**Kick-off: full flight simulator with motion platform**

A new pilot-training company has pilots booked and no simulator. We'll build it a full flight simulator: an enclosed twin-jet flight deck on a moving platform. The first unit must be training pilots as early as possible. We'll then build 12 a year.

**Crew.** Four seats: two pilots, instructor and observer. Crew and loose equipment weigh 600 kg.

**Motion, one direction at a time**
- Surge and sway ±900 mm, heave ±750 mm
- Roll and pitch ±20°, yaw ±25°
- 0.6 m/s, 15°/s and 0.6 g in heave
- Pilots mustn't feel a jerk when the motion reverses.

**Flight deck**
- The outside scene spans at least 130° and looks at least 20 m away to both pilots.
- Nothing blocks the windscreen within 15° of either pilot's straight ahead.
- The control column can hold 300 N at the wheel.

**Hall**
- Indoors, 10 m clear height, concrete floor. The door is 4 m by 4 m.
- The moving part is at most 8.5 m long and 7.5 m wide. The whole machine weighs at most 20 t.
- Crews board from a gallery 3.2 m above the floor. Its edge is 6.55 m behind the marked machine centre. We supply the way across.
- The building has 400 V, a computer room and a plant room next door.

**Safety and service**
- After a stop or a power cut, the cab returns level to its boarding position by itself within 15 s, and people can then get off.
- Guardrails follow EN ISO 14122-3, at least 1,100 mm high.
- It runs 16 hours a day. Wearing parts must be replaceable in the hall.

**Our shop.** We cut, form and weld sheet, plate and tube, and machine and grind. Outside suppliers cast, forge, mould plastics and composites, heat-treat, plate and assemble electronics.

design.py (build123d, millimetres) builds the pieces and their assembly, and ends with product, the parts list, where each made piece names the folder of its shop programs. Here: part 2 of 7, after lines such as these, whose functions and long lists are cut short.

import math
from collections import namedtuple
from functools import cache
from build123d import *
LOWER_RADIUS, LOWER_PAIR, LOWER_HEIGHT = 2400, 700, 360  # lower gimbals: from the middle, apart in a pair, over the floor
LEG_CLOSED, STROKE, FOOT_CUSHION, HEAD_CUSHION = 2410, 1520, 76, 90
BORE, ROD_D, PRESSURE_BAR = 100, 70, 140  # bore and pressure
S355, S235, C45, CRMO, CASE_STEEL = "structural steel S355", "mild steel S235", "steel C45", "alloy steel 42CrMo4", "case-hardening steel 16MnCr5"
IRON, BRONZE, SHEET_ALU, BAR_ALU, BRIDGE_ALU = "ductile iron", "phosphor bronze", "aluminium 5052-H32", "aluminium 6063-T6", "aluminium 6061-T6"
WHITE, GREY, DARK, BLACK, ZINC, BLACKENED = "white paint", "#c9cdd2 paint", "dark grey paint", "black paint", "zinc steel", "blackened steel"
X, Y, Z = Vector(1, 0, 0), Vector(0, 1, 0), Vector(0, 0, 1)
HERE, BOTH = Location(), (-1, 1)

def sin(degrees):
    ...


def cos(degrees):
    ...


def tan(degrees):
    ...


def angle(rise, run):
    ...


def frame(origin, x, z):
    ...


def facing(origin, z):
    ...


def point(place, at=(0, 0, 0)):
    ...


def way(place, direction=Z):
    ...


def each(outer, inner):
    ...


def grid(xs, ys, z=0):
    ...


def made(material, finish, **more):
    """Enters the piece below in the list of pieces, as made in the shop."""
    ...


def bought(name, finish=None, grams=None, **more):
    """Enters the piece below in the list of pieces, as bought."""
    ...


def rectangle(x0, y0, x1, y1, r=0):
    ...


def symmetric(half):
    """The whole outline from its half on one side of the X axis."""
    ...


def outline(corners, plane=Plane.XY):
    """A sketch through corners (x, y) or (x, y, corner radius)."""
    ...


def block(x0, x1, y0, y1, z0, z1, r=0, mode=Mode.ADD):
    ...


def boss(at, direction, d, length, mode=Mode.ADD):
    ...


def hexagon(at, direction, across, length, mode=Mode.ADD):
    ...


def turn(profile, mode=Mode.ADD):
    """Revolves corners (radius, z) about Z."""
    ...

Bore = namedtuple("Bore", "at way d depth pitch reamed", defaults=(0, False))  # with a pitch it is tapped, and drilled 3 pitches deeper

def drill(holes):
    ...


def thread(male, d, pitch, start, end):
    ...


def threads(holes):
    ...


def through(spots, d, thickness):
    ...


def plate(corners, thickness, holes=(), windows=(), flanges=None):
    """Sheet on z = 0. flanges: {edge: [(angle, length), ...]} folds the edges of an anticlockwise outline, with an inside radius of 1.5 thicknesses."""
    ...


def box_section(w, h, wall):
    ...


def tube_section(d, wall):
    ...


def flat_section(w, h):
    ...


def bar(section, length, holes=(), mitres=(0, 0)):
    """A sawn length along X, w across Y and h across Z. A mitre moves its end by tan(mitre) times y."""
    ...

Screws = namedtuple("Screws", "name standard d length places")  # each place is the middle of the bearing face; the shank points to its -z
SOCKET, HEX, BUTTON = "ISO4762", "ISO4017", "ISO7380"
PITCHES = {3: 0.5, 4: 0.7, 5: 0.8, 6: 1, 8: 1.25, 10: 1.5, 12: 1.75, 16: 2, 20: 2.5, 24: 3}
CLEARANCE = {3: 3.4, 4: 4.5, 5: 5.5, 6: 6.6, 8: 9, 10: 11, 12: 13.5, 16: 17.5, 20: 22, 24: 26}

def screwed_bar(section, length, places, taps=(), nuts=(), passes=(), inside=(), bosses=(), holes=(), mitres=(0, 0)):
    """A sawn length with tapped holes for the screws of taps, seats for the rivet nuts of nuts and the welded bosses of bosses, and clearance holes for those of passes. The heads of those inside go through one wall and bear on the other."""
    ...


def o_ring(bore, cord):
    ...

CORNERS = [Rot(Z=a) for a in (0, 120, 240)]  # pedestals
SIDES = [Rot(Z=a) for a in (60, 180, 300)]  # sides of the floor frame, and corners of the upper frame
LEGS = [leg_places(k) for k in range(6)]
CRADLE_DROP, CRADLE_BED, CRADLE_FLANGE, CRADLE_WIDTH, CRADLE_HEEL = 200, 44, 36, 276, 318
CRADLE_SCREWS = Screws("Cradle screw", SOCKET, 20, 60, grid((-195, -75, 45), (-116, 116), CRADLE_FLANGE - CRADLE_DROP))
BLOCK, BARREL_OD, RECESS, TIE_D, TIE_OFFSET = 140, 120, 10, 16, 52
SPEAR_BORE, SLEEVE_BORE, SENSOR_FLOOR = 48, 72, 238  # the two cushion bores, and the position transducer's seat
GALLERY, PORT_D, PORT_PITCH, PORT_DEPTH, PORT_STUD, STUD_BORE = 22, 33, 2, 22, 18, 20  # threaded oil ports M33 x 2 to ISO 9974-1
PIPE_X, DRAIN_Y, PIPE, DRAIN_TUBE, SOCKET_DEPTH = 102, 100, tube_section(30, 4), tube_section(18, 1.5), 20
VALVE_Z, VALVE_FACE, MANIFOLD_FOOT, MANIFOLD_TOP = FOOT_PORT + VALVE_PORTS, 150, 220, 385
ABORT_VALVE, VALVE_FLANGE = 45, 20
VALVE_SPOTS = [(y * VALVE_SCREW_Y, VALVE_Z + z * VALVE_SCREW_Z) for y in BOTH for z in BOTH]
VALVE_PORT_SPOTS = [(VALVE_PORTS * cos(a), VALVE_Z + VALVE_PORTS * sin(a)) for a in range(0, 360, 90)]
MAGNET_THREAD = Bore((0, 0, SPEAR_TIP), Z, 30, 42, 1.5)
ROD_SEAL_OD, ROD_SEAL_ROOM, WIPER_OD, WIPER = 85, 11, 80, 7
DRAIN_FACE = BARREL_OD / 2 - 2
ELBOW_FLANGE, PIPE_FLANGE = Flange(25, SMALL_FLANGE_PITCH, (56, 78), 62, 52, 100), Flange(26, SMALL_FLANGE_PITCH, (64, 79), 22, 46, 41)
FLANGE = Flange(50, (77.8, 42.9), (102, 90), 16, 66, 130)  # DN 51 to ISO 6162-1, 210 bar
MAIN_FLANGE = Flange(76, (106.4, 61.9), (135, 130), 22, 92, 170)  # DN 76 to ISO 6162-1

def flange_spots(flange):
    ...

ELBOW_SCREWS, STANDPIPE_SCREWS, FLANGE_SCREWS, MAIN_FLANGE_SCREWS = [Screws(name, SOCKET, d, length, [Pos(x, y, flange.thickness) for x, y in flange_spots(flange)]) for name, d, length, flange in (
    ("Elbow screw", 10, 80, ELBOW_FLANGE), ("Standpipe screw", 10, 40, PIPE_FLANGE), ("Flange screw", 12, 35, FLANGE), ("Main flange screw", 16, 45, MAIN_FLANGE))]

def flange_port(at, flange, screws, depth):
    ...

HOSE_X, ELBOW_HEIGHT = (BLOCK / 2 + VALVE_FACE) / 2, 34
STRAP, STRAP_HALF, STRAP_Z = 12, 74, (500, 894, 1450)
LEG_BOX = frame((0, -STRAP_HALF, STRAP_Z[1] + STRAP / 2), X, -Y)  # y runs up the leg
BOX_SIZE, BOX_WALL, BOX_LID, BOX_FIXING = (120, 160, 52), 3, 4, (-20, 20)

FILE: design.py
STRAP_HOLES = [Bore((-STRAP_HALF, 0, STRAP / 2), X, 6, 17, PITCHES[6]), *[Bore((x, -STRAP_HALF, STRAP / 2), Y, 5, 11, PITCHES[5]) for x in BOX_FIXING]]


def strap_blank():
    half, slot = STRAP_HALF, PIPE["d"] / 2 + 0.25
    with BuildPart() as blank:
        extrude(outline([(-half, -half, 20), (half, -half, 20), (half, -40), (PIPE_X + 10, -28, 5), (PIPE_X + 10, 28, 5), (half, 40), (half, half, 20),
                         (30, half), (20, DRAIN_Y + 20, 15), (-20, DRAIN_Y + 20, 15), (-30, half), (-half, half, 20)]), STRAP, dir=Z)
        with BuildSketch():
            Circle(BARREL_OD / 2 + 0.25)
            for turn_by in (45, 135):
                SlotCenterToCenter(2 * math.hypot(TIE_OFFSET, TIE_OFFSET), TIE_D + 1, rotation=turn_by)
            SlotCenterPoint((PIPE_X + 20, 0), (PIPE_X, 0), 2 * slot)
            with Locations((0, DRAIN_Y)):
                Circle(DRAIN_TUBE["d"] / 2 + 0.25)
        extrude(amount=STRAP, mode=Mode.SUBTRACT)
    return blank.part


@made(S235, WHITE)
def make_strap():
    """Steadies the tie rods and both tubes on the barrel."""
    blank = strap_blank()
    with BuildPart() as strap:
        add(blank)
        drill(STRAP_HOLES)
    return strap.part


def set_screw(d, length):
    with BuildPart() as part:
        boss((0, 0, 0), -Z, d, length)
        hexagon((0, 0, 0), -Z, d / 2, d / 2, Mode.SUBTRACT)
    return part.part


@bought("ISO4026 M6x16")
def make_strap_screw():
    return set_screw(6, 16)


@bought("ISO4026 M8x20")
def make_transducer_screw():
    return set_screw(8, 20)


@bought("ORING 104x3.5", material="rubber NBR")
def make_barrel_ring():
    return o_ring(104, 3.5)


@bought("ORING 26x3", material="rubber NBR")
def make_port_ring():
    return o_ring(26, 3)


@bought("ORING 33x4", material="rubber NBR")
def make_stud_ring():
    return o_ring(33, 4)


@bought("hydraulic rod seal 70 x 85 x 10, polyurethane u-cup, 400 bar", "blue", 18, material="polyurethane 93 shore a")
def make_rod_seal():
    r, out = ROD_D / 2, ROD_SEAL_OD / 2
    with BuildPart() as seal:
        turn([(r + 0.3, 0), (out - 0.3, 0), (out, 8.2), (out - 1, 10), (out - 2.2, 10), ((r + out) / 2, 5.5), (r + 2.2, 10), (r + 1, 10), (r, 8.2)])
    return seal.part


@bought("rod wiper 70 x 80 x 7/10, steel case, nbr", "black rubber", 25, material="rubber NBR")
def make_wiper():
    with BuildPart() as wiper:
        turn([(ROD_D / 2 + 1.5, 0), (WIPER_OD / 2, 0), (WIPER_OD / 2, WIPER), (ROD_D / 2 + 2.5, WIPER), (ROD_D / 2 + 1, 10), (ROD_D / 2, 10)])
    return wiper.part


@bought("magnetostrictive position transducer, in-cylinder, 48 head with seal, 1550 mm, 24 V, 4-20 mA", "stainless steel", 1100, material="stainless steel 304")
def make_position_transducer():
    with BuildPart() as transducer:
        boss((0, 0, 0), Z, SPEAR_BORE - 0.05, 21)
        boss((0, 0, 0), Z, 10, STROKE + 110)
    return transducer.part


@bought("position magnet in threaded carrier M30x1.5 x 38", BLACKENED, 160, material="stainless steel 304", threads=[thread(True, 30, 1.5, (0, 0, 0), (0, 0, 38))])
def make_position_magnet():
    """The magnet is at the inner end, beyond the transducer's null zone of 30."""
    with BuildPart() as magnet:
        turn(rectangle(6.75, 0, MAGNET_THREAD.d / 2, 38))
    return magnet.part


def stud_thread(d, pitch, length):
    return [thread(True, d, pitch, (0, 0, -length), (0, 0, 0))]


@bought("pressure transducer 250 bar, M14x1.5 with seal, 24 V, 4-20 mA, M12 plug", "stainless steel", 120, material="stainless steel 304", threads=stud_thread(14, 1.5, 12))
def make_pressure_transducer():
    with BuildPart() as transducer:
        turn([(0, -12), (7, -12), (7, 0), (9, 0), (9, 42), (6, 42), (6, 54), (0, 54)])
        hexagon((0, 0, 0), Z, 22, 9)
    return transducer.part


@bought("M12 panel socket, 4 pins, keyed, M14x1.5", "nickel", 20, material="brass C360", threads=stud_thread(14, 1.5, 10))
def make_transducer_socket():
    with BuildPart() as socket:
        turn([(0, -10), (7, -10), (7, 0), (6, 0), (6, 18), (0, 18)])
        hexagon((0, 0, 0), Z, 17, 5)
    return socket.part


def valve_holes(height, ports):
    return [*through([(y, z - VALVE_Z) for y, z in VALVE_SPOTS], CLEARANCE[10], height), *[Bore((y, z - VALVE_Z, 0), Z, 16, ports) for y, z in VALVE_PORT_SPOTS]]


SMALL_PORT_D, SMALL_PORT_PITCH, SMALL_HOSE, SMALL_HOSE_END = 18, 1.5, 20, 50  # M18 x 1.5 to ISO 9974-1, for hoses DN12


def small_port(at, depth):
    return [Bore(point(at), way(at, -Z), SMALL_PORT_D, 14, SMALL_PORT_PITCH), Bore(point(at), way(at, -Z), 12, depth)]


ABORT_PLACE, ABORT_INLET = frame((VALVE_FACE, 0, VALVE_Z), Y, X), facing((71, 25, ABORT_VALVE / 2 + 2), Y)
ABORT_PORT = small_port(ABORT_INLET, 25)


@bought("abort solenoid valve, sandwich plate ISO 10372-06 with seals, reserve port, flow regulator 70 L/min and spool switch, 24 V 30 W", BLACKENED, 4300, material="steel", threads=threads(ABORT_PORT))
def make_abort_valve():
    """Without current it shuts the servo valve off, feeds the rod side from the reserve, and lets the other side out through the regulator: the leg closes at 150 mm/s, whether the cab pushes or pulls it."""
    with BuildPart() as valve:
        block(-55, 55, -48, 48, 0, ABORT_VALVE, 4)
        block(0, 88, -25, 25, 4, ABORT_VALVE, 4)
        boss((0, 48, ABORT_VALVE / 2 + 2), Y, 40, 70)
        drill(valve_holes(ABORT_VALVE, ABORT_VALVE) + ABORT_PORT)
    return valve.part


@bought("two-stage servo valve ISO 10372-06 with seals, 228 L/min at 70 bar drop, coil 1000 ohm 8 mA", "aluminium", 4500, material="aluminium")
def make_servo_valve():
    """Wide open, it runs a loaded leg out at 810 mm/s and in at 760."""
    with BuildPart() as valve:
        block(-55, 55, -48, 48, 0, VALVE_FLANGE, 4)
        block(-65, 65, -26, 26, VALVE_FLANGE, 68, 4)
        block(-30, 30, -22, 22, 68, 105, 10)
        boss((-30, 0, 88), -X, 18, 18)
        drill(valve_holes(VALVE_FLANGE, 15))
    return valve.part


BOARD_SIZE, BOARD_Z, BOARD = (96, 120), 9, 1.6
BOARD_SPOTS = [(x * 43, y * 32) for x in BOTH for y in BOTH]
LID_SPOTS = [(x * 54, y * 74) for x in BOTH for y in BOTH]
GLAND_X, GLAND_Z, PLUG_Y = (-36, -18, 0, 18, 36), 34, 50
BOX_SCREWS = Screws("Leg box screw", SOCKET, 5, 12, each([LEG_BOX], grid(BOX_FIXING, [0], BOX_WALL)))
BOARD_SCREWS = Screws("Board screw", SOCKET, 3, 6, [LEG_BOX * Pos(x, y, BOARD_Z + BOX_WALL + BOARD) for x, y in BOARD_SPOTS])
LID_SCREWS = Screws("Lid screw", SOCKET, 4, 12, [LEG_BOX * Pos(x, y, BOX_SIZE[2] + BOX_LID) for x, y in LID_SPOTS])
BOX_THREADS = [*[Bore((x, y, BOARD_Z + BOX_WALL), -Z, 3, 7, PITCHES[3]) for x, y in BOARD_SPOTS], *[Bore((x, y, BOX_SIZE[2]), -Z, 4, 11, PITCHES[4]) for x, y in LID_SPOTS]]


@bought("die-cast enclosure 120 x 160 x 52 with six cable glands", GREY, 480, material="aluminium", threads=threads(BOX_THREADS))
def make_leg_box():
    x, y, high = BOX_SIZE[0] / 2, BOX_SIZE[1] / 2, BOX_SIZE[2]
    with BuildPart() as box:
        block(-x, x, -y, y, 0, high, 6)
        block(BOX_WALL - x, x - BOX_WALL, BOX_WALL - y, y - BOX_WALL, BOX_WALL, high, mode=Mode.SUBTRACT)
        for hole in BOX_THREADS:
            boss(hole.at, -Z, 10 if hole.d == 4 else 7, hole.at[2])
        for at, out, d in [*[((gland, -y, GLAND_Z), -Y, 5) for gland in GLAND_X], ((0, y, GLAND_Z), Y, 7)]:
            boss(at, out, 14, 12)
            boss(Vector(at) + out * 12, -out, d + 0.4, 12 + BOX_WALL, Mode.SUBTRACT)
        drill(BOX_THREADS + through([(fixing, 0) for fixing in BOX_FIXING], CLEARANCE[5], BOX_WALL))
    return box.part


@bought("lid with gasket for die-cast enclosure 120 x 160", GREY, 200, material="aluminium")
def make_leg_box_lid():
    return plate(rectangle(-BOX_SIZE[0] / 2, -BOX_SIZE[1] / 2, BOX_SIZE[0] / 2, BOX_SIZE[1] / 2, 6), BOX_LID, through(LID_SPOTS, CLEARANCE[4], BOX_LID))


@made("FR4", "green")
def make_valve_board():
    """Drives the servo valve's coil, feeds the leg's three transducers, and passes the safety relay's pair on to the abort valve"""
    return plate(rectangle(-BOARD_SIZE[0] / 2, -BOARD_SIZE[1] / 2, BOARD_SIZE[0] / 2, BOARD_SIZE[1] / 2), BOARD, through(BOARD_SPOTS, 3.2, BOARD))


def fitting(d, stud, across, tail, length, bore, elbow=0):
    """A hose or tube end on a sealed stud; an elbow turns its tail toward +x at that height."""
    with BuildPart() as part:
        boss((0, 0, 0), -Z, d, stud)
        hexagon((0, 0, 0), Z, across, d / 3)
        if elbow:
            boss((0, 0, 0), Z, d, elbow)
            boss((-d / 2 - 2, 0, elbow), X, tail, length + d / 2 + 2)
            drill([Bore((0, 0, -stud), Z, 0.6 * d, stud + elbow), Bore((length, 0, elbow), -X, bore, length + d / 3)])
        else:
            boss((0, 0, d / 3), Z, tail, length - d / 3)
            drill([Bore((0, 0, -stud), Z, bore, stud + length)])
    return part.part


@bought("hose fitting with 90 degree block flange and seal, ISO 6162-1 DN 32", ZINC, 2400, material=ZINC)
def make_hose_elbow():
    flange = ELBOW_FLANGE
    x, y = flange.size[0] / 2, flange.size[1] / 2
    with BuildPart() as elbow:
        block(-x, x, -y, y, 0, flange.thickness, 6)
        boss((0, 0, ELBOW_HEIGHT), X, flange.hose + 2, flange.tail)
        drill([Bore((0, 0, 0), Z, flange.bore, ELBOW_HEIGHT), Bore((flange.tail, 0, ELBOW_HEIGHT), -X, 28, flange.tail + 14), *through(flange_spots(flange), CLEARANCE[ELBOW_SCREWS.d], flange.thickness)])
    return elbow.part


@bought("tube fitting ISO 8434-1 18-L, adjustable elbow, M18x1.5 with seal", ZINC, 190, material=ZINC, threads=stud_thread(18, 1.5, 10))
def make_drain_elbow():
    body = fitting(18, 10, 22, 28, 40, 14, DRAIN_Y - DRAIN_FACE)
    with BuildPart() as elbow:
        add(body)
        boss((40, 0, DRAIN_Y - DRAIN_FACE), -X, DRAIN_TUBE["d"], 20, Mode.SUBTRACT)
    return elbow.part


@bought("hose fitting DN12 with cutting ring, ISO 8434-1 18-L", ZINC, 130, material=ZINC)
def make_drain_union():
    with BuildPart() as union:
        turn([(6, -40), (13, -40), (13, 0), (6, 0)])
        hexagon((0, 0, 0), Z, 30, 20)
        boss((0, 0, 0), Z, DRAIN_TUBE["d"], 20, Mode.SUBTRACT)
    return union.part


# ======================================================================== Floor frame: in a side's places x points outward and y along the side
FRAME_SIDE, PEDESTAL_TIP, PEDESTAL_START, PAD = 1680, 2820, 1320, 25
WEB, FLOOR_BEAM, ARM, STAND = flat_section(20, 110), box_section(150, 100, 12.5), box_section(60, 100, 8), box_section(50, 50, 5)
PEDESTAL_TOP, BEAM_TOP, BEAM_HALF = LOWER_HEIGHT - CRADLE_DROP, PAD + FLOOR_BEAM["h"], 2060
BEAM_X, BEAM_Z = FRAME_SIDE - WEB["w"] - FLOOR_BEAM["w"] / 2, PAD + FLOOR_BEAM["h"] / 2
BEAM_IN, WEB_Z, WEB_LENGTH = BEAM_X - FLOOR_BEAM["w"] / 2, PAD + WEB["h"] / 2, 950
SIDE_WEBS = [frame((FRAME_SIDE - WEB["w"] / 2, s * (PEDESTAL_START + 10), WEB_Z), Y * s, Z) for s in BOTH]
FLOOR_BEAMS = [frame((BEAM_X, -BEAM_HALF, BEAM_Z), Y, Z)]
BEAM_BOLTS = Screws("Beam bolt", HEX, 12, 35, [facing((FRAME_SIDE, s * (1420 + 190 * k), WEB_Z), X) for s in BOTH for k in range(4)])
ANCHOR_SPOTS = [*[(2875, y) for y in (-170, 0, 170)], *[(1790, y) for y in (-320, -160, 0, 160, 320)]]


def on_side(out, along):
    """A point of a pedestal's outline, measured out from the middle of the base and along the side."""
    return out * cos(60) + along * sin(60), out * sin(60) - along * cos(60)


def at_tip(out, x):
    return x, (out - x * cos(60)) / sin(60)


FLOOR_PAD_OUTLINE = symmetric([(*at_tip(FRAME_SIDE + 20, PEDESTAL_TIP + 110), 20), (*on_side(FRAME_SIDE + 20, PEDESTAL_START - 10), 20), (1730, 385, 20)])


@made(S355, WHITE)
def make_floor_pad():
    return plate(FLOOR_PAD_OUTLINE, PAD, through(ANCHOR_SPOTS, 39, PAD))


PEDESTAL_OUTLINE = symmetric([at_tip(FRAME_SIDE, PEDESTAL_TIP), on_side(FRAME_SIDE, PEDESTAL_START), on_side(FRAME_SIDE - 260, PEDESTAL_START)])


@made(S355, WHITE)
def make_pedestal_top():
    return plate(PEDESTAL_OUTLINE, PAD, through([tuple(point(leg.cradle * at))[:2] for leg in LEGS[:2] for at in CRADLE_SCREWS.places], CRADLE_SCREWS.d, PAD))


@made(S355, WHITE)
def make_side_web():
    return screwed_bar(WEB, WEB_LENGTH, SIDE_WEBS, passes=[BEAM_BOLTS])


@made(S355, WHITE)
def make_middle_web():
    return bar(WEB, WEB_LENGTH)


@bought("resin anchor M30 x 250 with nut and washer", ZINC, 700, material=ZINC)
def make_anchor():
    """Drawn down to the floor only"""
    with BuildPart() as anchor:
        turn([(0, -PAD), (15, -PAD), (15, 0), (33, 0), (33, 5), (15, 5), (15, 45), (0, 45)])
        hexagon((0, 0, 5), Z, 46, 25)
    return anchor.part


BASE_BOX, BASE_BOX_SIZE = Pos(BEAM_X, -520, BEAM_TOP), (110, 220, 80)
BASE_BOX_SCREWS = Screws("Terminal box screw", SOCKET, 6, 16, each([BASE_BOX], grid([0], (-125, 125), 4)))


@made(S355, WHITE)
def make_floor_beam():
    return screwed_bar(FLOOR_BEAM, 2 * BEAM_HALF, FLOOR_BEAMS, taps=[BEAM_BOLTS, BASE_BOX_SCREWS])


BEAM_FOOT = flat_section(100, PAD)


@made(S355, WHITE)
def make_beam_foot():
    return bar(BEAM_FOOT, 220)


SPOKE_START, ARM_Y, STAND_X, COVER_Z, COVER_EDGE, COVER_TIP = 100, 900, 800, 500, 950, 1550
DISTRIBUTOR, DISTRIBUTOR_SIZE = Pos(1250, 0, BEAM_TOP), (150, 390, 180)
PRESSURE_X, PRESSURE_Z, PRESSURE_Y, RETURN_X, RETURN_Z, RETURN_Y = -38, 135, 145, 38, 55, 90  # the galleries, and the standpipes along them
DISTRIBUTOR_FIXING, DISTRIBUTOR_GRIP = (-42, 42), 95
SPOKES = [Pos(SPOKE_START, 0, BEAM_Z)]
DISTRIBUTOR_SCREWS = Screws("Distributor screw", SOCKET, 12, 110, each([DISTRIBUTOR], grid([0], DISTRIBUTOR_FIXING, DISTRIBUTOR_GRIP)))


@made(S355, DARK)
def make_spoke():
    return screwed_bar(FLOOR_BEAM, BEAM_IN - SPOKE_START, SPOKES, taps=[DISTRIBUTOR_SCREWS])


ARM_START = (ARM_Y * cos(60) + FLOOR_BEAM["w"] / 2) / sin(60)  # on the side of the reserve's bed


@made(S355, DARK)
def make_frame_arm():
    return bar(ARM, BEAM_IN - ARM_START, mitres=(30, 0))


@made(S355, GREY)
def make_cover_post():
    return bar(STAND, COVER_Z - STAND["h"] - BEAM_TOP)


BEARER_HALF = 1250


@made(S355, GREY)
def make_cover_bearer():
    return bar(STAND, 2 * BEARER_HALF, [Bore((BEARER_HALF + point(at).Y, 0, STAND["h"] / 2), -Z, COVER_SCREWS.d, 10) for at in COVER_SCREWS.places])


@made(S355, GREY)
def make_cover_rafter():
    return bar(STAND, STAND_X - STAND["w"] / 2 - SPOKE_START)


COVER = 3
COVERS = [frame((0, 0, COVER_Z + COVER), X, -Z)]
COVER_SCREW_Y, COVER_HOLE = (-1150, -400, 400, 1150), 6.6  # wide holes take up the scatter over the long row
COVER_SCREWS = Screws("Cover screw", BUTTON, 5, 10, grid([STAND_X], COVER_SCREW_Y, COVER_Z + COVER))


@made(SHEET_ALU, "#8d8a88 paint")
def make_pipework_cover():
    """A third of the cover over the pipework."""
    half = [(COVER_EDGE, (COVER_TIP - COVER_EDGE * cos(60)) / sin(60)), (COVER_TIP * cos(60) + 2, COVER_TIP * sin(60) - 1), (2, 0)]
    return plate(symmetric(half), COVER, through([(STAND_X, y) for y in COVER_SCREW_Y], COVER_HOLE, COVER), flanges={1: [(90, 70)]})


HUB, HUB_D, SUPPLY_SIZE, SUPPLY_PRESSURE_Z, SUPPLY_RETURN_Z = 12, 520, (140, 200, 240), 190, 72
SUPPLY_BLOCK = Pos(Z=BEAM_TOP + HUB)
SUPPLY_SPOTS = [(x * 50, y * 50) for x in BOTH for y in BOTH]
SUPPLY_BOLTS = Screws("Supply block bolt", HEX, 12, 30, [facing((x, y, BEAM_TOP), -Z) for x, y in SUPPLY_SPOTS])


@made(S355, DARK)
def make_hub_plate():
    with BuildPart() as hub:
        boss((0, 0, 0), Z, HUB_D, HUB)
        drill(through(SUPPLY_SPOTS, CLEARANCE[12], HUB))
    return hub.part


def oil_port(at, depth):
    return [Bore(point(at), way(at, -Z), PORT_D, PORT_DEPTH, PORT_PITCH), Bore(point(at), way(at, -Z), 30, depth)]


def supply_ports(z):
    """Three toward the distributors, then the one for the main from the pump room."""
    return [frame((out.X * SUPPLY_SIZE[0] / 2, out.Y * SUPPLY_SIZE[1] / 2, z), Z.cross(out), out) for out in (Y, -X, -Y, X)]


# The accumulators give the peaks of the pressure flow; the return carries all 1700 L/min of a full heave, at 6 m/s
*PRESSURE_OUTLETS, PRESSURE_MAIN = supply_ports(SUPPLY_PRESSURE_Z)
*RETURN_INLETS, RETURN_MAIN = supply_ports(SUPPLY_RETURN_Z)
SUPPLY_DEPTHS = [SUPPLY_SIZE[1] / 2 + 1, SUPPLY_SIZE[0] / 2 + 10, SUPPLY_SIZE[1] / 2 + 1]
SUPPLY_HOLES = [*[hole._replace(d=28) if hole.d == 30 and abs(hole.way.Y) > 0.5 else hole for at, depth in zip(PRESSURE_OUTLETS, SUPPLY_DEPTHS) for hole in oil_port(at, depth)],
                *[hole._replace(d=48) if hole.d == FLANGE.bore and abs(hole.way.Y) > 0.5 else hole for at, depth in zip(RETURN_INLETS, SUPPLY_DEPTHS) for hole in flange_port(at, FLANGE, FLANGE_SCREWS, depth)],
                *flange_port(PRESSURE_MAIN, FLANGE, FLANGE_SCREWS, 90), *flange_port(RETURN_MAIN, MAIN_FLANGE, MAIN_FLANGE_SCREWS, 62), *[Bore((x, y, 0), Z, 12, 22, PITCHES[12]) for x, y in SUPPLY_SPOTS]]


@made(S355, DARK)
def make_supply_block():
    x, y, high = SUPPLY_SIZE
    with BuildPart() as part:
        block(-x / 2, x / 2, -y / 2, y / 2, 0, high)
        drill(SUPPLY_HOLES)
    return part.part


ACCUMULATOR_PORTS = [facing((PRESSURE_X, s * DISTRIBUTOR_SIZE[1] / 2, PRESSURE_Z), Y * s) for s in BOTH]
PLUG_PORTS = [facing((RETURN_X, s * DISTRIBUTOR_SIZE[1] / 2, RETURN_Z), Y * s) for s in BOTH]
PRESSURE_FEED, RETURN_FEED = [frame((-DISTRIBUTOR_SIZE[0] / 2, 0, z), Y, -X) for z in (PRESSURE_Z, RETURN_Z)]
HOSE_FLANGES = each(SIDES, [DISTRIBUTOR * RETURN_FEED]) + each([SUPPLY_BLOCK], [*RETURN_INLETS, PRESSURE_MAIN])
PRESSURE_PORTS = [Pos(PRESSURE_X, s * PRESSURE_Y, DISTRIBUTOR_SIZE[2]) for s in BOTH]
RETURN_PORTS = [Pos(RETURN_X, s * RETURN_Y, DISTRIBUTOR_SIZE[2]) for s in BOTH]
LEAK_PORTS = [facing((DISTRIBUTOR_SIZE[0] / 2, s * 145, RETURN_Z), X) for s in BOTH]
RESERVE_FEEDS = [facing((-DISTRIBUTOR_SIZE[0] / 2, -RETURN_Y, z), -X) for z in (RETURN_Z, PRESSURE_Z)]
SAFETY_BLOCK, SAFETY_SIZE, SAFETY_BORE = frame((DISTRIBUTOR_SIZE[0] / 2, 0, (PRESSURE_Z + RETURN_Z) / 2), Y, X), (80, 130, 60), 14
SAFETY_SPOTS = [(x * 28, y * 52) for x in BOTH for y in BOTH]
SAFETY_SCREWS = Screws("Safety block screw", SOCKET, 8, 70, [SAFETY_BLOCK * Pos(x, y, SAFETY_SIZE[2]) for x, y in SAFETY_SPOTS])
DISTRIBUTOR_HOLES = [
    *[hole for at in ACCUMULATOR_PORTS + PLUG_PORTS for hole in oil_port(at, DISTRIBUTOR_SIZE[1] / 2 + 1)],
    *[hole if hole.pitch else hole._replace(d=26) for hole in oil_port(PRESSURE_FEED, 40)],
    *[hole for ports, z in ((PRESSURE_PORTS, PRESSURE_Z), (RETURN_PORTS, RETURN_Z)) for at in ports for hole in flange_port(at, PIPE_FLANGE, STANDPIPE_SCREWS, DISTRIBUTOR_SIZE[2] - z + 3)],
    *flange_port(RETURN_FEED, FLANGE, FLANGE_SCREWS, 120), *[Bore(point(SAFETY_BLOCK, spot), -X, 8, 13, PITCHES[8]) for spot in SAFETY_SPOTS],
    *[Bore((DISTRIBUTOR_SIZE[0] / 2, 0, z), -X, SAFETY_BORE, DISTRIBUTOR_SIZE[0] / 2 - x - 10) for x, z in ((PRESSURE_X, PRESSURE_Z), (RETURN_X, RETURN_Z))],
    *[hole for at, x in zip(LEAK_PORTS + RESERVE_FEEDS, (RETURN_X, RETURN_X, RETURN_X, PRESSURE_X)) for hole in small_port(at, abs(point(at).X - x) - 7)],
    *[hole for y in DISTRIBUTOR_FIXING for hole in (Bore((0, y, 0), Z, CLEARANCE[12], DISTRIBUTOR_GRIP), Bore((0, y, DISTRIBUTOR_SIZE[2]), -Z, 20, DISTRIBUTOR_SIZE[2] - DISTRIBUTOR_GRIP))]]


@made(S355, GREY, threads=threads(DISTRIBUTOR_HOLES))
def make_distributor():
    x, y, high = DISTRIBUTOR_SIZE
    with BuildPart() as part:
        block(-x / 2, x / 2, -y / 2, y / 2, 0, high)
        drill(DISTRIBUTOR_HOLES)
    return part.part


@bought("accumulator safety block with seals, relief valve 160 bar, gauge, hand bleed and a dump solenoid valve that opens without current, 24 V 20 W", BLACKENED, 5500, material="steel")
def make_safety_block():
    x, y, high = SAFETY_SIZE[0] / 2, SAFETY_SIZE[1] / 2, SAFETY_SIZE[2]
    with BuildPart() as unit:
        block(-x, x, -y, y, 0, high, 3)
        boss((0, y, high / 2), Y, 14, 25)
        boss((0, y + 50, high / 2 - 15), Z, 63, 30)  # gauge
        boss((-x, 0, high / 2), -X, 40, 60)  # solenoid
        boss((x, 0, high / 2), X, 16, 30)
        boss((x + 30, 0, high / 2), X, 45, 14)  # hand bleed
        hexagon((0, 0, high), Z, 27, 30)  # relief valve
        drill([*through(SAFETY_SPOTS, CLEARANCE[8], high), *[Bore((0, s * (PRESSURE_Z - RETURN_Z) / 2, 0), Z, SAFETY_BORE, 20) for s in BOTH]])
    return unit.part


STANDPIPE, PRESSURE_PIPE, RETURN_PIPE = tube_section(38, 5), 340, 110
PIPE_STOP, PIPE_IN, HOSE_END = 22, 30, 90  # the floor of a coupling's socket over the port; the length of tube in a nut; the length of a hose's end


@made(S355, ZINC)
def make_pressure_standpipe():
    return bar(STANDPIPE, PRESSURE_PIPE)


@made(S355, ZINC)
def make_return_standpipe():
    return bar(STANDPIPE, RETURN_PIPE)


@bought("hose fitting, straight, with nut and cutting ring, ISO 8434-1 38-S", ZINC, 900, material=ZINC)
def make_hose_nut():
    with BuildPart() as nut:
        hexagon((0, 0, 0), -Z, 60, PIPE_IN)
        boss((0, 0, 0), Z, 54, HOSE_END)
        drill([Bore((0, 0, 0), -Z, STANDPIPE["d"], PIPE_IN), Bore((0, 0, 0), Z, 26, HOSE_END)])
    return nut.part


def hose_flange(flange, screws):
    x, y = flange.size[0] / 2, flange.size[1] / 2
    with BuildPart() as part:
        block(-x, x, -y, y, 0, flange.thickness, 22)
        boss((0, 0, 0), Z, flange.hose + 2, flange.tail)
        drill([Bore((0, 0, 0), Z, flange.bore, flange.tail), *through(flange_spots(flange), CLEARANCE[screws.d], flange.thickness)])
    return part.part


@bought("socket weld flange with seal, ISO 6162-1 DN 32, for tube 38", ZINC, 700, material=S355)
def make_standpipe_coupling():
    flange = hose_flange(PIPE_FLANGE, STANDPIPE_SCREWS)
    with BuildPart() as coupling:
        add(flange)
        boss((0, 0, PIPE_STOP), Z, STANDPIPE["d"] + 0.5, PIPE_FLANGE.tail - PIPE_STOP, Mode.SUBTRACT)
    return coupling.part


@bought("hose fitting with flange and seal, ISO 6162-1 DN 51", ZINC, 1700, material=ZINC)
def make_hose_flange():
    return hose_flange(FLANGE, FLANGE_SCREWS)


@bought("hose fitting with flange and seal, ISO 6162-1 DN 76", ZINC, 4200, material=ZINC)
def make_main_flange():
    return hose_flange(MAIN_FLANGE, MAIN_FLANGE_SCREWS)


@bought("hose fitting DN25 on a straight stud coupling ISO 8434-1 25-S, M33x2 with seal", ZINC, 600, material=ZINC, threads=stud_thread(PORT_D, PORT_PITCH, PORT_STUD))
def make_hose_stud():
    return fitting(PORT_D, PORT_STUD, 46, 45, HOSE_END, STUD_BORE)


@bought("hose fitting DN12, straight, M18x1.5 with seal", ZINC, 110, material=ZINC, threads=stud_thread(SMALL_PORT_D, SMALL_PORT_PITCH, 10))
def make_drain_stud():
    return fitting(SMALL_PORT_D, 10, 27, 26, SMALL_HOSE_END, 11)


@bought("hose fitting DN12, straight, 315 bar, M18x1.5 with seal", ZINC, 120, material=ZINC, threads=stud_thread(SMALL_PORT_D, SMALL_PORT_PITCH, 11))
def make_reserve_stud():
    return fitting(SMALL_PORT_D, 11, 27, 26, SMALL_HOSE_END, 10)


@bought("screw plug M33x2 with seal, DIN 910", ZINC, 210, material=ZINC, threads=stud_thread(PORT_D, PORT_PITCH, 16))
def make_gallery_plug():
    with BuildPart() as plug:
        turn([(0, -16), (PORT_D / 2, -16), (PORT_D / 2, 0), (19.5, 0), (19.5, 5), (0, 5)])
        hexagon((0, 0, 5), Z, 27, 11)
    return plug.part


ACCUMULATOR_D, ACCUMULATOR_LENGTH, SADDLE, SADDLE_SEAT, SADDLE_HALF, SADDLE_LUG, LINER = 229, 900, 20, 242, 172, 25, 8
SADDLES = [frame((PRESSURE_X, s * ARM_Y + SADDLE / 2, PRESSURE_Z), X, -Y) for s in BOTH]
SADDLE_SCREW_X = (-156, 156)
SADDLE_SCREWS = Screws("Saddle screw", SOCKET, 10, 45, [facing((x, SADDLE_LUG, SADDLE / 2), Y) for x in SADDLE_SCREW_X])
SADDLE_HOLES = [Bore((x, 0, SADDLE / 2), -Y, 10, 24, PITCHES[10]) for x in SADDLE_SCREW_X]
SADDLE_CAP_HOLES = [Bore((x, 0, SADDLE / 2), Y, CLEARANCE[10], SADDLE_LUG) for x in SADDLE_SCREW_X]


G2_D, G2_PITCH, G2_STUD, ADAPTER = 59.6, 2.309, 24, 20  # the accumulators' port, G2 to ISO 228-1


@bought("bladder accumulator 20 L, 330 bar, port G2", "#6b2430 paint", 52000, material="steel", threads=[thread(False, G2_D, G2_PITCH, (0, 0, 0), (0, 0, G2_STUD + 4))])
def make_accumulator():
    r, end, floor = ACCUMULATOR_D / 2, ACCUMULATOR_LENGTH, G2_STUD + 8
    with BuildPart() as bottle:
        turn([(0, floor), (G2_D / 2, floor), (G2_D / 2, 0), (38, 0), (38, 80), (r, 80, 75), (r, end, 85), (20, end), (20, end + 55), (0, end + 55)])
    return bottle.part

@bought("accumulator adapter with seals, G2 A to M33x2", ZINC, 1050, material=ZINC,
        threads=[*stud_thread(PORT_D, PORT_PITCH, PORT_STUD), thread(True, G2_D, G2_PITCH, (0, 0, ADAPTER), (0, 0, ADAPTER + G2_STUD))])
def make_accumulator_adapter():
    with BuildPart() as adapter:
        hexagon((0, 0, 0), Z, 70, ADAPTER)
        boss((0, 0, 0), -Z, PORT_D, PORT_STUD)
        boss((0, 0, ADAPTER), Z, G2_D, G2_STUD)
        drill([Bore((0, 0, -PORT_STUD), Z, STUD_BORE, PORT_STUD + ADAPTER + G2_STUD)])
    return adapter.part


def saddle_blank():
    return plate(rectangle(-SADDLE_HALF, -PRESSURE_Z, SADDLE_HALF, 0), SADDLE, through([(0, 0)], SADDLE_SEAT, SADDLE))


@made(S355, DARK)
def make_saddle():
    """With the cap off, the accumulator is unscrewed and lifted straight out."""
    blank = saddle_blank()
    with BuildPart() as saddle:
        add(blank)
        drill(SADDLE_HOLES)
    return saddle.part


def saddle_cap_blank():
    with BuildPart() as blank:
        with BuildSketch():
            Circle(SADDLE_SEAT / 2 + SADDLE)
            Rectangle(2 * SADDLE_HALF, 2 * SADDLE_LUG)
            Circle(SADDLE_SEAT / 2, mode=Mode.SUBTRACT)
            Rectangle(2 * SADDLE_HALF, SADDLE_HALF, align=(Align.CENTER, Align.MAX), mode=Mode.SUBTRACT)
        extrude(amount=SADDLE)
    return blank.part


@made(S355, DARK)
def make_saddle_cap():
    blank = saddle_cap_blank()
    with BuildPart() as cap:
        add(blank)
        drill(SADDLE_CAP_HOLES)
    return cap.part


@bought("rubber clamp ring 229 x 245 x 30 for an accumulator, nbr", "black rubber", 220, material="rubber NBR")
def make_saddle_liner():
    """Stretched over the shell, and squeezed by the cap."""
    with BuildPart() as liner:
        turn(rectangle(ACCUMULATOR_D / 2 - 0.04, -5, ACCUMULATOR_D / 2 + LINER, SADDLE + 5))
    return liner.part


# ---- The reserve that parks the cab: behind each pedestal one more accumulator, precharged to 40 bar, holds 13 L for that pedestal's two legs
RESERVE_X, RESERVE_SIZE, RESERVE_SADDLE_X, BED_END = 1700, (90, 120), (960, 1460), 40
RESERVE = frame((RESERVE_X, 0, BEAM_TOP + PRESSURE_Z), Z, -X)  # on the reserve block's face; x points up
RESERVE_SADDLES = [frame((x - SADDLE / 2, 0, BEAM_TOP + PRESSURE_Z), Y, X) for x in RESERVE_SADDLE_X]
RESERVE_INLETS = [facing((s * 22, RESERVE_SIZE[0] / 2, -45), Y) for s in BOTH]  # return, pressure
RESERVE_OUTLETS, RESERVE_SWITCH = [facing((RESERVE_SIZE[0] / 2, s * 22, -90), X) for s in BOTH], Vector(0, RESERVE_SIZE[0] / 2 + 60, -95)
RESERVE_HOLES = [Bore((0, 0, 0), -Z, PORT_D, PORT_DEPTH, PORT_PITCH), *[hole for at in RESERVE_INLETS + RESERVE_OUTLETS for hole in small_port(at, 25)]]
BOTTLE_PORTS = each(each(SIDES, [DISTRIBUTOR]), ACCUMULATOR_PORTS) + each(CORNERS, [RESERVE])
BOTTLE_SADDLES = each(each(SIDES, [DISTRIBUTOR]), SADDLES) + each(CORNERS, RESERVE_SADDLES)
RESERVE_STUDS = each(each(SIDES, [DISTRIBUTOR]), RESERVE_FEEDS) + each(each(CORNERS, [RESERVE]), RESERVE_INLETS + RESERVE_OUTLETS)


@made(S355, DARK)
def make_reserve_bed():
    return bar(FLOOR_BEAM, RESERVE_SADDLE_X[1] - RESERVE_SADDLE_X[0] + 2 * BED_END)


@bought("accumulator safety block with check valve in its inlet, relief valve 160 bar, gauge, hand bleed and pressure switch, 24 V", BLACKENED, 7500, material="steel", threads=threads(RESERVE_HOLES))
def make_reserve_block():
    half, length = RESERVE_SIZE[0] / 2, RESERVE_SIZE[1]
    with BuildPart() as unit:
        block(-half, half, -half, half, -length, 0, 3)
        boss(RESERVE_SWITCH, -Y, 27, RESERVE_SWITCH.Y - half)
        boss((20, 0, -length), -Z, 14, 15)
        boss((20, 0, -length - 15), -Z, 63, 30)  # gauge
        boss((0, -half, -45), -Y, 16, 30)
        boss((0, -half - 30, -45), -Y, 45, 14)  # hand bleed
        hexagon((0, -half, -95), -Y, 27, 30)  # relief valve
        drill(RESERVE_HOLES)
    return unit.part


def cased_unit(size, ear=4, d=6):
    """The outside of a bought box on z = 0, with a fixing ear at each end of y."""
    x, y, high = size[0] / 2, size[1] / 2, size[2]
    with BuildPart() as unit:
        block(-x, x, -y, y, 0, high, 6)
        block(-min(x - 6, 40), min(x - 6, 40), -y - 28, y + 28, 0, ear, 5)
        drill(through([(0, s * (y + 15)) for s in BOTH], CLEARANCE[d], ear))
    return unit.part


def mushroom(z):
    """The outline of a stop button's head on a lid at z."""
    return [(0, z), (15, z), (15, z + 20), (20, z + 20), (20, z + 39, 8), (0, z + 39)]


@bought("terminal box with glands, emergency stop button and 32-pin connector to the motion cabinet, 24 V 10 A", "#d9d2b8 paint", 1800, material="steel")
def make_terminal_box():
    case = cased_unit(BASE_BOX_SIZE)
    with BuildPart() as box:
        add(case)
        turn(mushroom(BASE_BOX_SIZE[2]))
    return box.part


# ======================================================================== Cab: sizes and places, in the cab's coordinates
DECK, SKIN, DECK_HALF, DECK_REAR, SHOULDER, NOSE, NOSE_HALF = 8, 3, 2860, -2870, 2520, 4330, 1990
SKIRT_DROP, SKIRT_IN, SKIRT_LIP, NOSE_IN, PANEL, SEAM = 1060, 640, 25, 1250, 750, 12
JOIST, GIRDER, RIM, RIB, POST = box_section(80, 180, 8), box_section(200, 400, 12.5), box_section(80, 60, 4), box_section(40, 80, 5), box_section(60, 60, 4)
CABIN_REAR, CABIN_HALF, CABIN_FRONT, ROOF_Z, HOOD_REAR, HOOD_FRONT, HOOD_TOP = -1810, 2300, 1070, 2660, 70, 670, 3620
FIT_UP = 0.2  # lets a member go in between its neighbours for welding
DOOR_Y, DOOR_HALF, DOOR_TOP, DOOR_FLANGES = 610, 400, 2060, (65, 60, 60, 60)  # to port, clear of the gate's swing; the lowest flange meets the stop
STEP_REAR, STEP_OUT, STEP_FOOT, STEP_TOP, STEP_BACK = -510, 2830, 2245, 2650, 8
BOWL_X, BOWL_RADIUS, BOWL_TOP, BOWL_FOOT, BOWL_HALF, GORES, PLINTH_RADIUS = 500, 3420, 2330, 370, 76, 7, 2560
MIRROR_RADIUS, SCREEN_RADIUS, SCREEN_FOOT, CANOPY_EAVES, CANOPY_RIDGE, CANOPY_TOP = 3250, 1600, 1850, 3160, 1660, 3000


def handed(place, thickness):
    """A flat piece or a sawn length on the port side, and the same turned over on the starboard side."""
    mirrored = lambda v: Vector(v.X, -v.Y, v.Z)
    return [place, frame(mirrored(point(place, Z * thickness)), mirrored(way(place, X)), -mirrored(way(place)))]


def across(x, half, z):
    return frame((x, -half, z), Y, Z)


def upright(x, y, z, face=X):
    return frame((x, y, z), Z, face)


# ---- Skirt: on a facet x runs along the deck's edge, y down the slope and z inward
CORNER_TURN, CORNER_LENGTH = angle(DECK_HALF - NOSE_HALF, NOSE - SHOULDER), math.hypot(DECK_HALF - NOSE_HALF, NOSE - SHOULDER)
SIDE_LEAN, CORNER_LEAN, NOSE_LEAN = angle(SKIRT_IN, SKIRT_DROP), angle(SKIRT_IN * cos(CORNER_TURN), SKIRT_DROP), angle(NOSE_IN, SKIRT_DROP)
SEAMS = [SHOULDER - PANEL * k for k in range(7)]
JOIST_X, NOSE_JOIST_X, GIRDER_Y, CROSS_GIRDER_X = [SHOULDER - 75, *SEAMS[1:], DECK_REAR + JOIST["w"] / 2], 3100, 1820, -1350
RIM_IN, NOSE_RIM_IN, RIM_Z, JOIST_FOOT = 90, 135, -DECK - RIM["h"] / 2, -DECK - JOIST["h"]
JOIST_HALF, RIM_FOOT, GIRDER_Z = DECK_HALF - RIM_IN - (RIM["w"] + FIT_UP) / 2, -DECK - RIM["h"], JOIST_FOOT - GIRDER["h"] / 2
RIB_CAP, RIB_CAP_LENGTH = 8, 100  # a side rib stands partly beyond its joist's end: the cap closes it and seats all four walls
NOSE_SEAM, NOSE_RIB_Y, HANGER_X, TAIL_SEAM, TAIL_RIB_Y, CORNER_RIB_X, SHORT_RIB_X, SHORT_RIB = 665, 1800, 3250, 1160, 2080, (420, 840), 1500, 440


def facet(origin, heading, lean):
    return Pos(origin) * Rot(Z=heading) * Rot(X=lean - 90)


def side_facets(rear, front):
    return [facet((rear, -DECK_HALF, 0), 0, SIDE_LEAN), facet((front, DECK_HALF, 0), 180, SIDE_LEAN)]


def rib_start(lean, top):
    return ((SKIN + RIB["w"] / 2) * sin(lean) - top) / cos(lean)


def rib_place(x, lean, top):
    return frame((x, rib_start(lean, top), SKIN + RIB["w"] / 2), Y, X)


def skirt_screws(facets, xs, ys):
    return [at * Rot(X=180) for at in each(facets, grid(xs, ys))]


def deck_edge(side, front):
    """Shoulder and nose corner of a line that runs so far inside the deck's edge."""
    shoulder = (SHOULDER - side * tan(CORNER_TURN / 2), DECK_HALF - side)
    return shoulder, (NOSE - front, shoulder[1] - (NOSE - front - shoulder[0]) * tan(CORNER_TURN))


SIDE_PANELS = [at for seam in SEAMS[1:] for at in side_facets(seam, seam + PANEL)]
LAST_PANELS, LAST_PANEL = side_facets(DECK_REAR, SEAMS[-1]), SEAMS[-1] - DECK_REAR
CORNER_FACETS = [facet((SHOULDER, -DECK_HALF, 0), CORNER_TURN, CORNER_LEAN), facet((SHOULDER, DECK_HALF, 0), 180 - CORNER_TURN, CORNER_LEAN)]
NOSE_FACET, TAIL_FACET = facet((NOSE, 0, 0), 90, NOSE_LEAN), facet((DECK_REAR - SKIN, 0, 0), -90, 0)
SKIRT_SCREWS = Screws("Skirt screw", BUTTON, 5, 10, [
    *skirt_screws(SIDE_PANELS, (20, PANEL - 20), (300, 1130)), *skirt_screws(LAST_PANELS, (20, LAST_PANEL - 20), (300, 1130)),
    *[at for corner, s in zip(CORNER_FACETS, (1, -1)) for at in skirt_screws([corner], [s * x for x in CORNER_RIB_X], (160, 1100)) + skirt_screws([corner], [s * SHORT_RIB_X], [300])],
    *skirt_screws([NOSE_FACET], [s * x for s in BOTH for x in (NOSE_SEAM - 20, NOSE_SEAM + 20, NOSE_RIB_Y + 20)], (220, 1520)),
    *skirt_screws([TAIL_FACET], [s * x for s in BOTH for x in (TAIL_SEAM - 20, TAIL_SEAM + 20, TAIL_RIB_Y + 20)], (250, 880))])
SIDE_RIBS = [at * rib_place(0, SIDE_LEAN, JOIST_FOOT - RIB_CAP) for x in (SHOULDER - RIB["h"] / 2, *JOIST_X[1:]) for at in side_facets(x, x)]
RIB_CAPS = each(SIDE_RIBS, [Rot(Z=-SIDE_LEAN) * frame((0, 0, 0), Y, -X)])
CORNER_RIBS = [corner * rib_place(s * x, CORNER_LEAN, RIM_FOOT) for corner, s in zip(CORNER_FACETS, (1, -1)) for x in CORNER_RIB_X]
SHORT_RIBS = [corner * rib_place(s * SHORT_RIB_X, CORNER_LEAN, RIM_FOOT) for corner, s in zip(CORNER_FACETS, (1, -1))]
NOSE_RIB_YS = [s * y for s in BOTH for y in (NOSE_SEAM, NOSE_RIB_Y)]
NOSE_RIBS = [NOSE_FACET * rib_place(y, NOSE_LEAN, RIM_FOOT) for y in NOSE_RIB_YS]
TAIL_RIBS = [TAIL_FACET * rib_place(s * y, 0, JOIST_FOOT) for s in BOTH for y in (TAIL_SEAM, TAIL_RIB_Y)]
RIM_SHOULDER, RIM_NOSE = deck_edge(RIM_IN, NOSE_RIM_IN)
SIDE_RIMS, NOSE_RIMS = handed(Pos(DECK_REAR, RIM_SHOULDER[1], RIM_Z), 0), [across(*RIM_NOSE, RIM_Z)]
JOISTS = [across(x, JOIST_HALF, JOIST_FOOT + JOIST["h"] / 2) for x in JOIST_X]
NOSE_JOIST_HALF = deck_edge(RIM_IN + RIM["w"] / 2, NOSE - NOSE_JOIST_X)[1][1]
NOSE_JOISTS = [across(NOSE_JOIST_X, NOSE_JOIST_HALF, JOIST_FOOT + JOIST["h"] / 2)]
DECK_SEAMS, DECK_HALVES = JOIST_X[6::-2], handed(Pos(Z=-DECK), DECK)
DECK_SCREWS = Screws("Deck screw", BUTTON, 8, 25, [
    *grid([x + side for x in DECK_SEAMS for side in (-20, 20)], (-2600, -150, 150, 2600)), *grid([JOIST_X[-1] + 20], (-2600, 2600)), *grid(JOIST_X[1:6:2], (-1450, 1450)),
    *grid((NOSE_JOIST_X - 20, NOSE_JOIST_X + 20), (-2300, -150, 150, 2300)), *grid([RIM_NOSE[0]], (-1700, -150, 150, 1700))])

# ---- Cabin frame
WALL_Y, WALL_X, EAVES_Z = CABIN_HALF - SKIN - POST["w"] / 2, CABIN_REAR + SKIN + POST["w"] / 2, ROOF_Z - DECK - POST["h"] / 2
CROSS_HALF, BULKHEAD_X, STUD_X, HOOD_X = WALL_Y - POST["w"] / 2, HOOD_REAR + SKIN - POST["w"] / 2, (-1130, -420), (HOOD_REAR + SKIN + POST["w"] / 2, HOOD_FRONT - SKIN - POST["w"] / 2)
REAR_PANEL, JAMB_Y, ARCH_HALF, ARCH_TOP = (CABIN_HALF - SKIN + DOOR_Y - DOOR_HALF) / 2, [DOOR_Y + s * (DOOR_HALF + POST["w"] / 2) for s in BOTH], 870, 1800
REAR_BAY, END_STUD_X = (WALL_Y - JAMB_Y[1]) / 2, (-1690, -15)  # a post stands behind both upright edges of every lining
REAR_POST_Y = [*[REAR_BAY * k - WALL_Y for k in (1, 2, 3)], WALL_Y - REAR_BAY]
SILLS, EAVES_RAILS = grid([CABIN_REAR + SKIN], (WALL_Y, -WALL_Y), POST["h"] / 2), handed(Pos(CABIN_REAR + SKIN, WALL_Y, EAVES_Z), 0)
ROOF_BEAMS = [across(x, CROSS_HALF, EAVES_Z) for x in (WALL_X, BULKHEAD_X)]
PROJECTOR_BEAM, ROOF_BEARER, JAMB = box_section(60, 160, 6), box_section(60, 60, 8), box_section(60, 60, 6)
PROJECTOR_BEAMS = [across(x, CROSS_HALF, ROOF_Z - DECK - PROJECTOR_BEAM["h"] / 2) for x in STUD_X]
WALL_BEAMS = [across(x, CROSS_HALF, z) for x, z in ((WALL_X, POST["h"] / 2), (BULKHEAD_X, POST["h"] / 2), *[(x, HOOD_TOP - SKIN - POST["h"] / 2) for x in HOOD_X], (HOOD_X[1], CANOPY_TOP + POST["h"] / 2))]
CABIN_POSTS = [*[upright(x, s * WALL_Y, POST["h"]) for s in BOTH for x in (WALL_X, *END_STUD_X, STUD_X[0], 950)],
               *[upright(BULKHEAD_X, s * ARCH_HALF, POST["h"]) for s in BOTH], *[upright(WALL_X, y, POST["h"]) for y in REAR_POST_Y]]
STEP_POSTS, JAMBS = [upright(STUD_X[1], s * WALL_Y, POST["h"], X * -s) for s in BOTH], [upright(WALL_X, y, POST["h"]) for y in JAMB_Y]
HOOD_POSTS = [upright(x, s * WALL_Y, POST["h"], Y * s) for x in HOOD_X for s in BOTH]
SILL_BOLTS = Screws("Sill bolt", SOCKET, 12, 20, grid([x - 20 for x in JOIST_X[2:6]], (-WALL_Y, WALL_Y), POST["wall"]))
ROOF_SEAM, ROOF_HALVES = (CABIN_HALF - SKIN) / 2, handed(Pos(Z=ROOF_Z - DECK), DECK)
ROOF_SCREWS = Screws("Roof screw", BUTTON, 8, 25, [at for xs, ys in (((WALL_X, BULKHEAD_X), (300, 1050, 1250, 2100)), (STUD_X, (300, 1050, 1550, 2000))) for at in grid(xs, [s * y for s in BOTH for y in ys], ROOF_Z)])
SIDE_WALLS = handed(frame((0, CABIN_HALF, 0), X, -Y), SKIN)
REAR_WALL, BULKHEAD = frame((CABIN_REAR, DOOR_Y, 0), Y, X), frame((HOOD_REAR + SKIN, 0, 0), Y, X)
STEP_BOLTS = Screws("Step bolt", SOCKET, 8, 16, [facing((x, s * (CROSS_HALF + POST["w"] - POST["wall"]), z), Y * -s) for s in BOTH for x, z in ((-330, EAVES_Z), (-60, EAVES_Z), (STUD_X[1], STEP_FOOT + 55))])
HINGE_OFF, HINGE_LEAF = 12, 5
HINGES = [frame((CABIN_REAR, DOOR_Y + DOOR_HALF, z), -Y, -X) for z in (350, 1050, 1750)]
HINGE_SPOTS = [(POST["w"] / 2, y) for y in (-30, 30)]
JAMB_SCREWS = Screws("Jamb screw", SOCKET, 6, 16, [hinge * Pos(-x, y, HINGE_LEAF) for hinge in HINGES for x, y in HINGE_SPOTS])
LATCH_SET, LATCH_Z, LATCH_HALF, LATCH_D, CAM_BACK = 90, 1050, 90, 28, -79  # its spindle from the jamb and over the deck
LATCH = frame((CABIN_REAR, DOOR_Y - DOOR_HALF + LATCH_SET, LATCH_Z), -Y, -X)
LATCH_SCREWS = Screws("Latch screw", SOCKET, 6, 16, [LATCH * facing((0, 0, CAM_BACK), -Z)])
DOOR_SCREWS = Screws("Door screw", SOCKET, 6, 20, [*[hinge * Pos(x, y, HINGE_LEAF) for hinge in HINGES for x, y in HINGE_SPOTS], *each([LATCH], grid([0], (-LATCH_HALF, LATCH_HALF), HINGE_LEAF))])
HATCH, HATCH_LAP = (1700, 350, 2160, 1900), 30  # the way through each bulkhead to the card bins, the loudspeakers and the mirror
HATCHES = handed(frame((HOOD_REAR, 0, 0), Y, X), SKIN)
HATCH_SCREWS = Screws("Hatch screw", BUTTON, 5, 10, [facing((HOOD_REAR, s * y, z), -X) for s in BOTH for y in (HATCH[0] - HATCH_LAP / 2, HATCH[2] + HATCH_LAP / 2) for z in (400, 1125, 1850)])

# ---- Railings and gate
RAIL, RAIL_BEND, RAIL_POST, RAIL_FOOT, FOOT_BOLT_X = tube_section(33.7, 2.6), 70, box_section(50, 50, 3), 15, (-48, 48)
POST_HEAD, RAIL_HOLE, POST_HALF = 45, 34, RAIL_POST["w"] / 2  # the hole takes every tube of 33.7
GATE_X, GATE_HALF, GATE_POST, GATE_FOOT, GATE_LOCK_Z = JOIST_X[-1], 440, box_section(50, 50, 5), 50, 900
DECK_RAIL_Z, ROOF_RAIL_Z, RAIL_POST_X, RAIL_POST_Y, RAIL_END = (635, 1150), (460, 970), (-2730, -1225, 265), (1670, 1290), 1020  # heights from the posts' feet
ROOF_POST_X, ROOF_RAIL_X, ROOF_RAIL_Y, STEP_POST_X, STEP_RAIL_X, STEP_RAIL_Y = (-1735, -740), -1915, WALL_Y - 5, (-483, -80), 45, STEP_OUT + POST_HALF
SIDE_FEET = [Pos(x, s * RIM_SHOULDER[1], 0) for s in (1, -1) for x in RAIL_POST_X]
REAR_FEET, GATE_FEET = [[Pos(GATE_X, s * y, 0) * Rot(Z=90) for s in (1, -1) for y in ys] for ys in (RAIL_POST_Y, [GATE_HALF])]
ROOF_FEET, ROOF_BRACKET = [Pos(x, s * ROOF_RAIL_Y, ROOF_Z) for s in (1, -1) for x in ROOF_POST_X], Pos(WALL_X, 0, ROOF_Z) * Rot(Z=90)
POST_FEET, ON_FOOT = [*SIDE_FEET, *REAR_FEET, *GATE_FEET, *ROOF_FEET], [upright(0, 0, RAIL_FOOT)]
DECK_POSTS, (LOCK_POST, HINGE_POST) = each(SIDE_FEET + REAR_FEET, ON_FOOT), each(GATE_FEET, ON_FOOT)
ROOF_POSTS = [*each(ROOF_FEET, ON_FOOT), ROOF_BRACKET * upright(0, WALL_X - ROOF_RAIL_X, RAIL_FOOT)]
STEP_RAIL_POSTS, STEP_RAIL_Z = [upright(x, s * STEP_RAIL_Y, STEP_FOOT) for s in (1, -1) for x in STEP_POST_X], [STEP_TOP - STEP_FOOT + z for z in ROOF_RAIL_Z]
RAIL_ENDS = [facing(Vector(x, s * y, foot + z) + out * POST_HALF, out) for s in BOTH for x, y, foot, heights, out in (
    (GATE_X, GATE_HALF, RAIL_FOOT, DECK_RAIL_Z, Y * -s), (ROOF_POST_X[-1], ROOF_RAIL_Y, ROOF_Z + RAIL_FOOT, ROOF_RAIL_Z, X), (STEP_POST_X[0], STEP_RAIL_Y, STEP_TOP, ROOF_RAIL_Z[:1], -X)) for z in heights]
RAIL_BOLTS = Screws("Rail bolt", HEX, 12, 45, each([*POST_FEET, ROOF_BRACKET], grid(FOOT_BOLT_X, [0], RAIL_FOOT)))
RIM_BOSSES, ROOF_BOSSES = [each(feet, grid(FOOT_BOLT_X, [0], -DECK)) for feet in (SIDE_FEET, [*ROOF_FEET, ROOF_BRACKET])]
RAIL_LUG, LUG_DROP = 6, 45
RAIL_LUGS = [frame((0, CABIN_HALF + RAIL_LUG, STEP_TOP + z), X, -Y) for z in ROOF_RAIL_Z]
LUG_SCREWS = Screws("Lug screw", BUTTON, 8, 25, [facing((HOOD_X[0], s * (CABIN_HALF + RAIL_LUG), STEP_TOP + z - LUG_DROP), Y * s) for s in (1, -1) for z in ROOF_RAIL_Z])
GATE_HINGE_Y = HINGE_SPOTS[0][0] - GATE_HALF
GATE_HINGES, STILE_Y = [frame((GATE_X + POST_HALF, GATE_HINGE_Y, z), Y, X) for z in (300, 1000)], GATE_HINGE_Y + HINGE_SPOTS[0][0]
GATE_STILE = upright(GATE_X, STILE_Y, GATE_FOOT)
GATE_SCREWS = Screws("Gate screw", SOCKET, 6, 16, [hinge * Pos(s * x, y, HINGE_LEAF) for s in BOTH for hinge in GATE_HINGES for x, y in HINGE_SPOTS])
GATE_GLAND_X, GATE_GLAND_Y = GATE_X + 65, (GATE_HALF + 50, GATE_HALF + 100)
LANDING = 10
LANDING_SCREWS = Screws("Landing screw", BUTTON, 8, 30, grid([GATE_X + 20], (-320, -150, 150, 320), LANDING))
LANDING_X, LANDING_SWITCH_Y, LADDER_HOOK_Y = DECK_REAR - 95, -300, 180  # under the lowered drawbridge's nose
LANDING_SWITCH, LANDING_SWITCH_LENGTH = facing((LANDING_X, LANDING_SWITCH_Y, 0), -Z), 70

# ---- Display
BOWL, GORE, THIRD, RING = Pos(X=BOWL_X), 2 * BOWL_HALF / GORES, 2 * BOWL_HALF / 3, 6
GORE_PLACES = [BOWL * Rot(Z=GORE * (k + 0.5) - BOWL_HALF) for k in range(GORES)]
THIRDS = [BOWL * Rot(Z=THIRD * k) for k in (-1, 0, 1)]
MERIDIANS = [BOWL * Rot(Z=GORE * k - BOWL_HALF) * frame((0, RING / 2, 0), X, -Y) for k in range(1, GORES)]
WING = BOWL * Rot(Z=BOWL_HALF) * frame((0, RING, 0), X, -Y)
SHOE_RADIUS, SHOE, STRUT, STRUT_Z, STRUT_SPREAD, STRUT_OFF = 2830, 12, tube_section(33.7, 4), 705, 5.8, 45
SHOE_SCREWS = Screws("Shoe screw", SOCKET, 8, 20, each(GORE_PLACES, [Pos(SHOE_RADIUS + s * 72, s * 15, SHOE) for s in BOTH]))
STAY, STAY_X, STAY_Z, STAY_REACH = tube_section(50, 3), 535, 2180, 2990
STAY_FEET = handed(frame((0, CABIN_HALF + RING, STAY_Z), X, -Y), RING)
STAY_SCREWS = Screws("Stay screw", SOCKET, 8, 25, [facing((HOOD_X[1], s * (CABIN_HALF + RING), STAY_Z + z), Y * s) for s in BOTH for z in (-55, 55)])
RIM_NUTS = each(DECK_SCREWS.places[-4:], [Pos(Z=-DECK)])
CABIN_NUTS = [*each(ROOF_SCREWS.places, [Pos(Z=-DECK)]), *each(STAY_SCREWS.places, [Pos(Z=-RING - SKIN)]), *each(LUG_SCREWS.places, [Pos(Z=-RAIL_LUG - SKIN)])]
PROJECTOR_TILT, ELECTRONICS_SIZE, ELECTRONICS_HEIGHT, ELECTRONICS_STAND = 18, (1060, 420, 700), 450, Pos(-880, -1990, ROOF_Z)
ELECTRONICS = ELECTRONICS_STAND * Pos(Z=ELECTRONICS_HEIGHT) * Rot(Y=PROJECTOR_TILT)
WEDGE_HALF, WEDGE_HEIGHT, WEDGE, WEDGE_FLANGE, WEDGE_Y = 350, 200, 8, 45, (-150, 150)
PROJECTOR_STANDS = [Pos(x, y, ROOF_Z) * Rot(Z=aim) for x, y, aim in ((-460, -1100, 50), (sum(STUD_X) / 2, 0, 0), (-460, 1100, -50))]  # the outer beams cross ahead of the middle head
PROJECTORS = each(PROJECTOR_STANDS, [Pos(Z=WEDGE_HEIGHT) * Rot(Y=PROJECTOR_TILT)])
WEDGES, TALL_WEDGES = [each(stands, [frame((0, y + WEDGE_FLANGE, 0), X, -Y) for y in WEDGE_Y]) for stands in (PROJECTOR_STANDS, [ELECTRONICS_STAND])]
PROJECTOR_SPOTS = [(x, y) for x in (-300, 130) for y in WEDGE_Y]
WEDGE_BOLTS = Screws("Wedge bolt", HEX, 8, 25, each([*PROJECTOR_STANDS, ELECTRONICS_STAND], grid((-240, 240), WEDGE_Y, WEDGE)))  # each goes through the roof into a beam, or a bearer between two beams
ROOF_BAYS = [(rear + POST["w"] / 2, front - POST["w"] / 2) for rear, front in (STUD_X, (STUD_X[1], BULKHEAD_X))]
ROOF_BEARERS, SHORT_BEARERS = [grid([rear], sorted({round(point(at).Y, 3) for at in WEDGE_BOLTS.places if rear < point(at).X < front}), EAVES_Z) for rear, front in ROOF_BAYS]
HOOD_WINDOW_HALF, HOOD_WINDOW_TOP = 800, ROOF_Z + 440
PROJECTOR_BOLTS = Screws("Projector bolt", HEX, 10, 20, [at * facing((x, y, -WEDGE), -Z) for at in [*PROJECTORS, ELECTRONICS] for x, y in PROJECTOR_SPOTS])

# ---- Flight deck and instructor's room
COCKPIT, FACET_TURN, FRAME_RIB, PANE = Pos(X=85), 45, 6, 6  # no post stands within 20 degrees of a pilot's straight ahead
TIERS = [(1500, 0), (1500, 1100), (1180, 1650), (500, 2000)]  # the shell's facets: from the middle, and over the deck
COCKPIT_FACETS = [COCKPIT * Rot(Z=FACET_TURN * (k + 0.5)) for k in range(-2, 2)]
FLOOR_BEARER, BEARER_START, BEARER_LENGTH = box_section(60, 140, 4), 100, 680
FLOOR_Z = FLOOR_BEARER["h"] + DECK
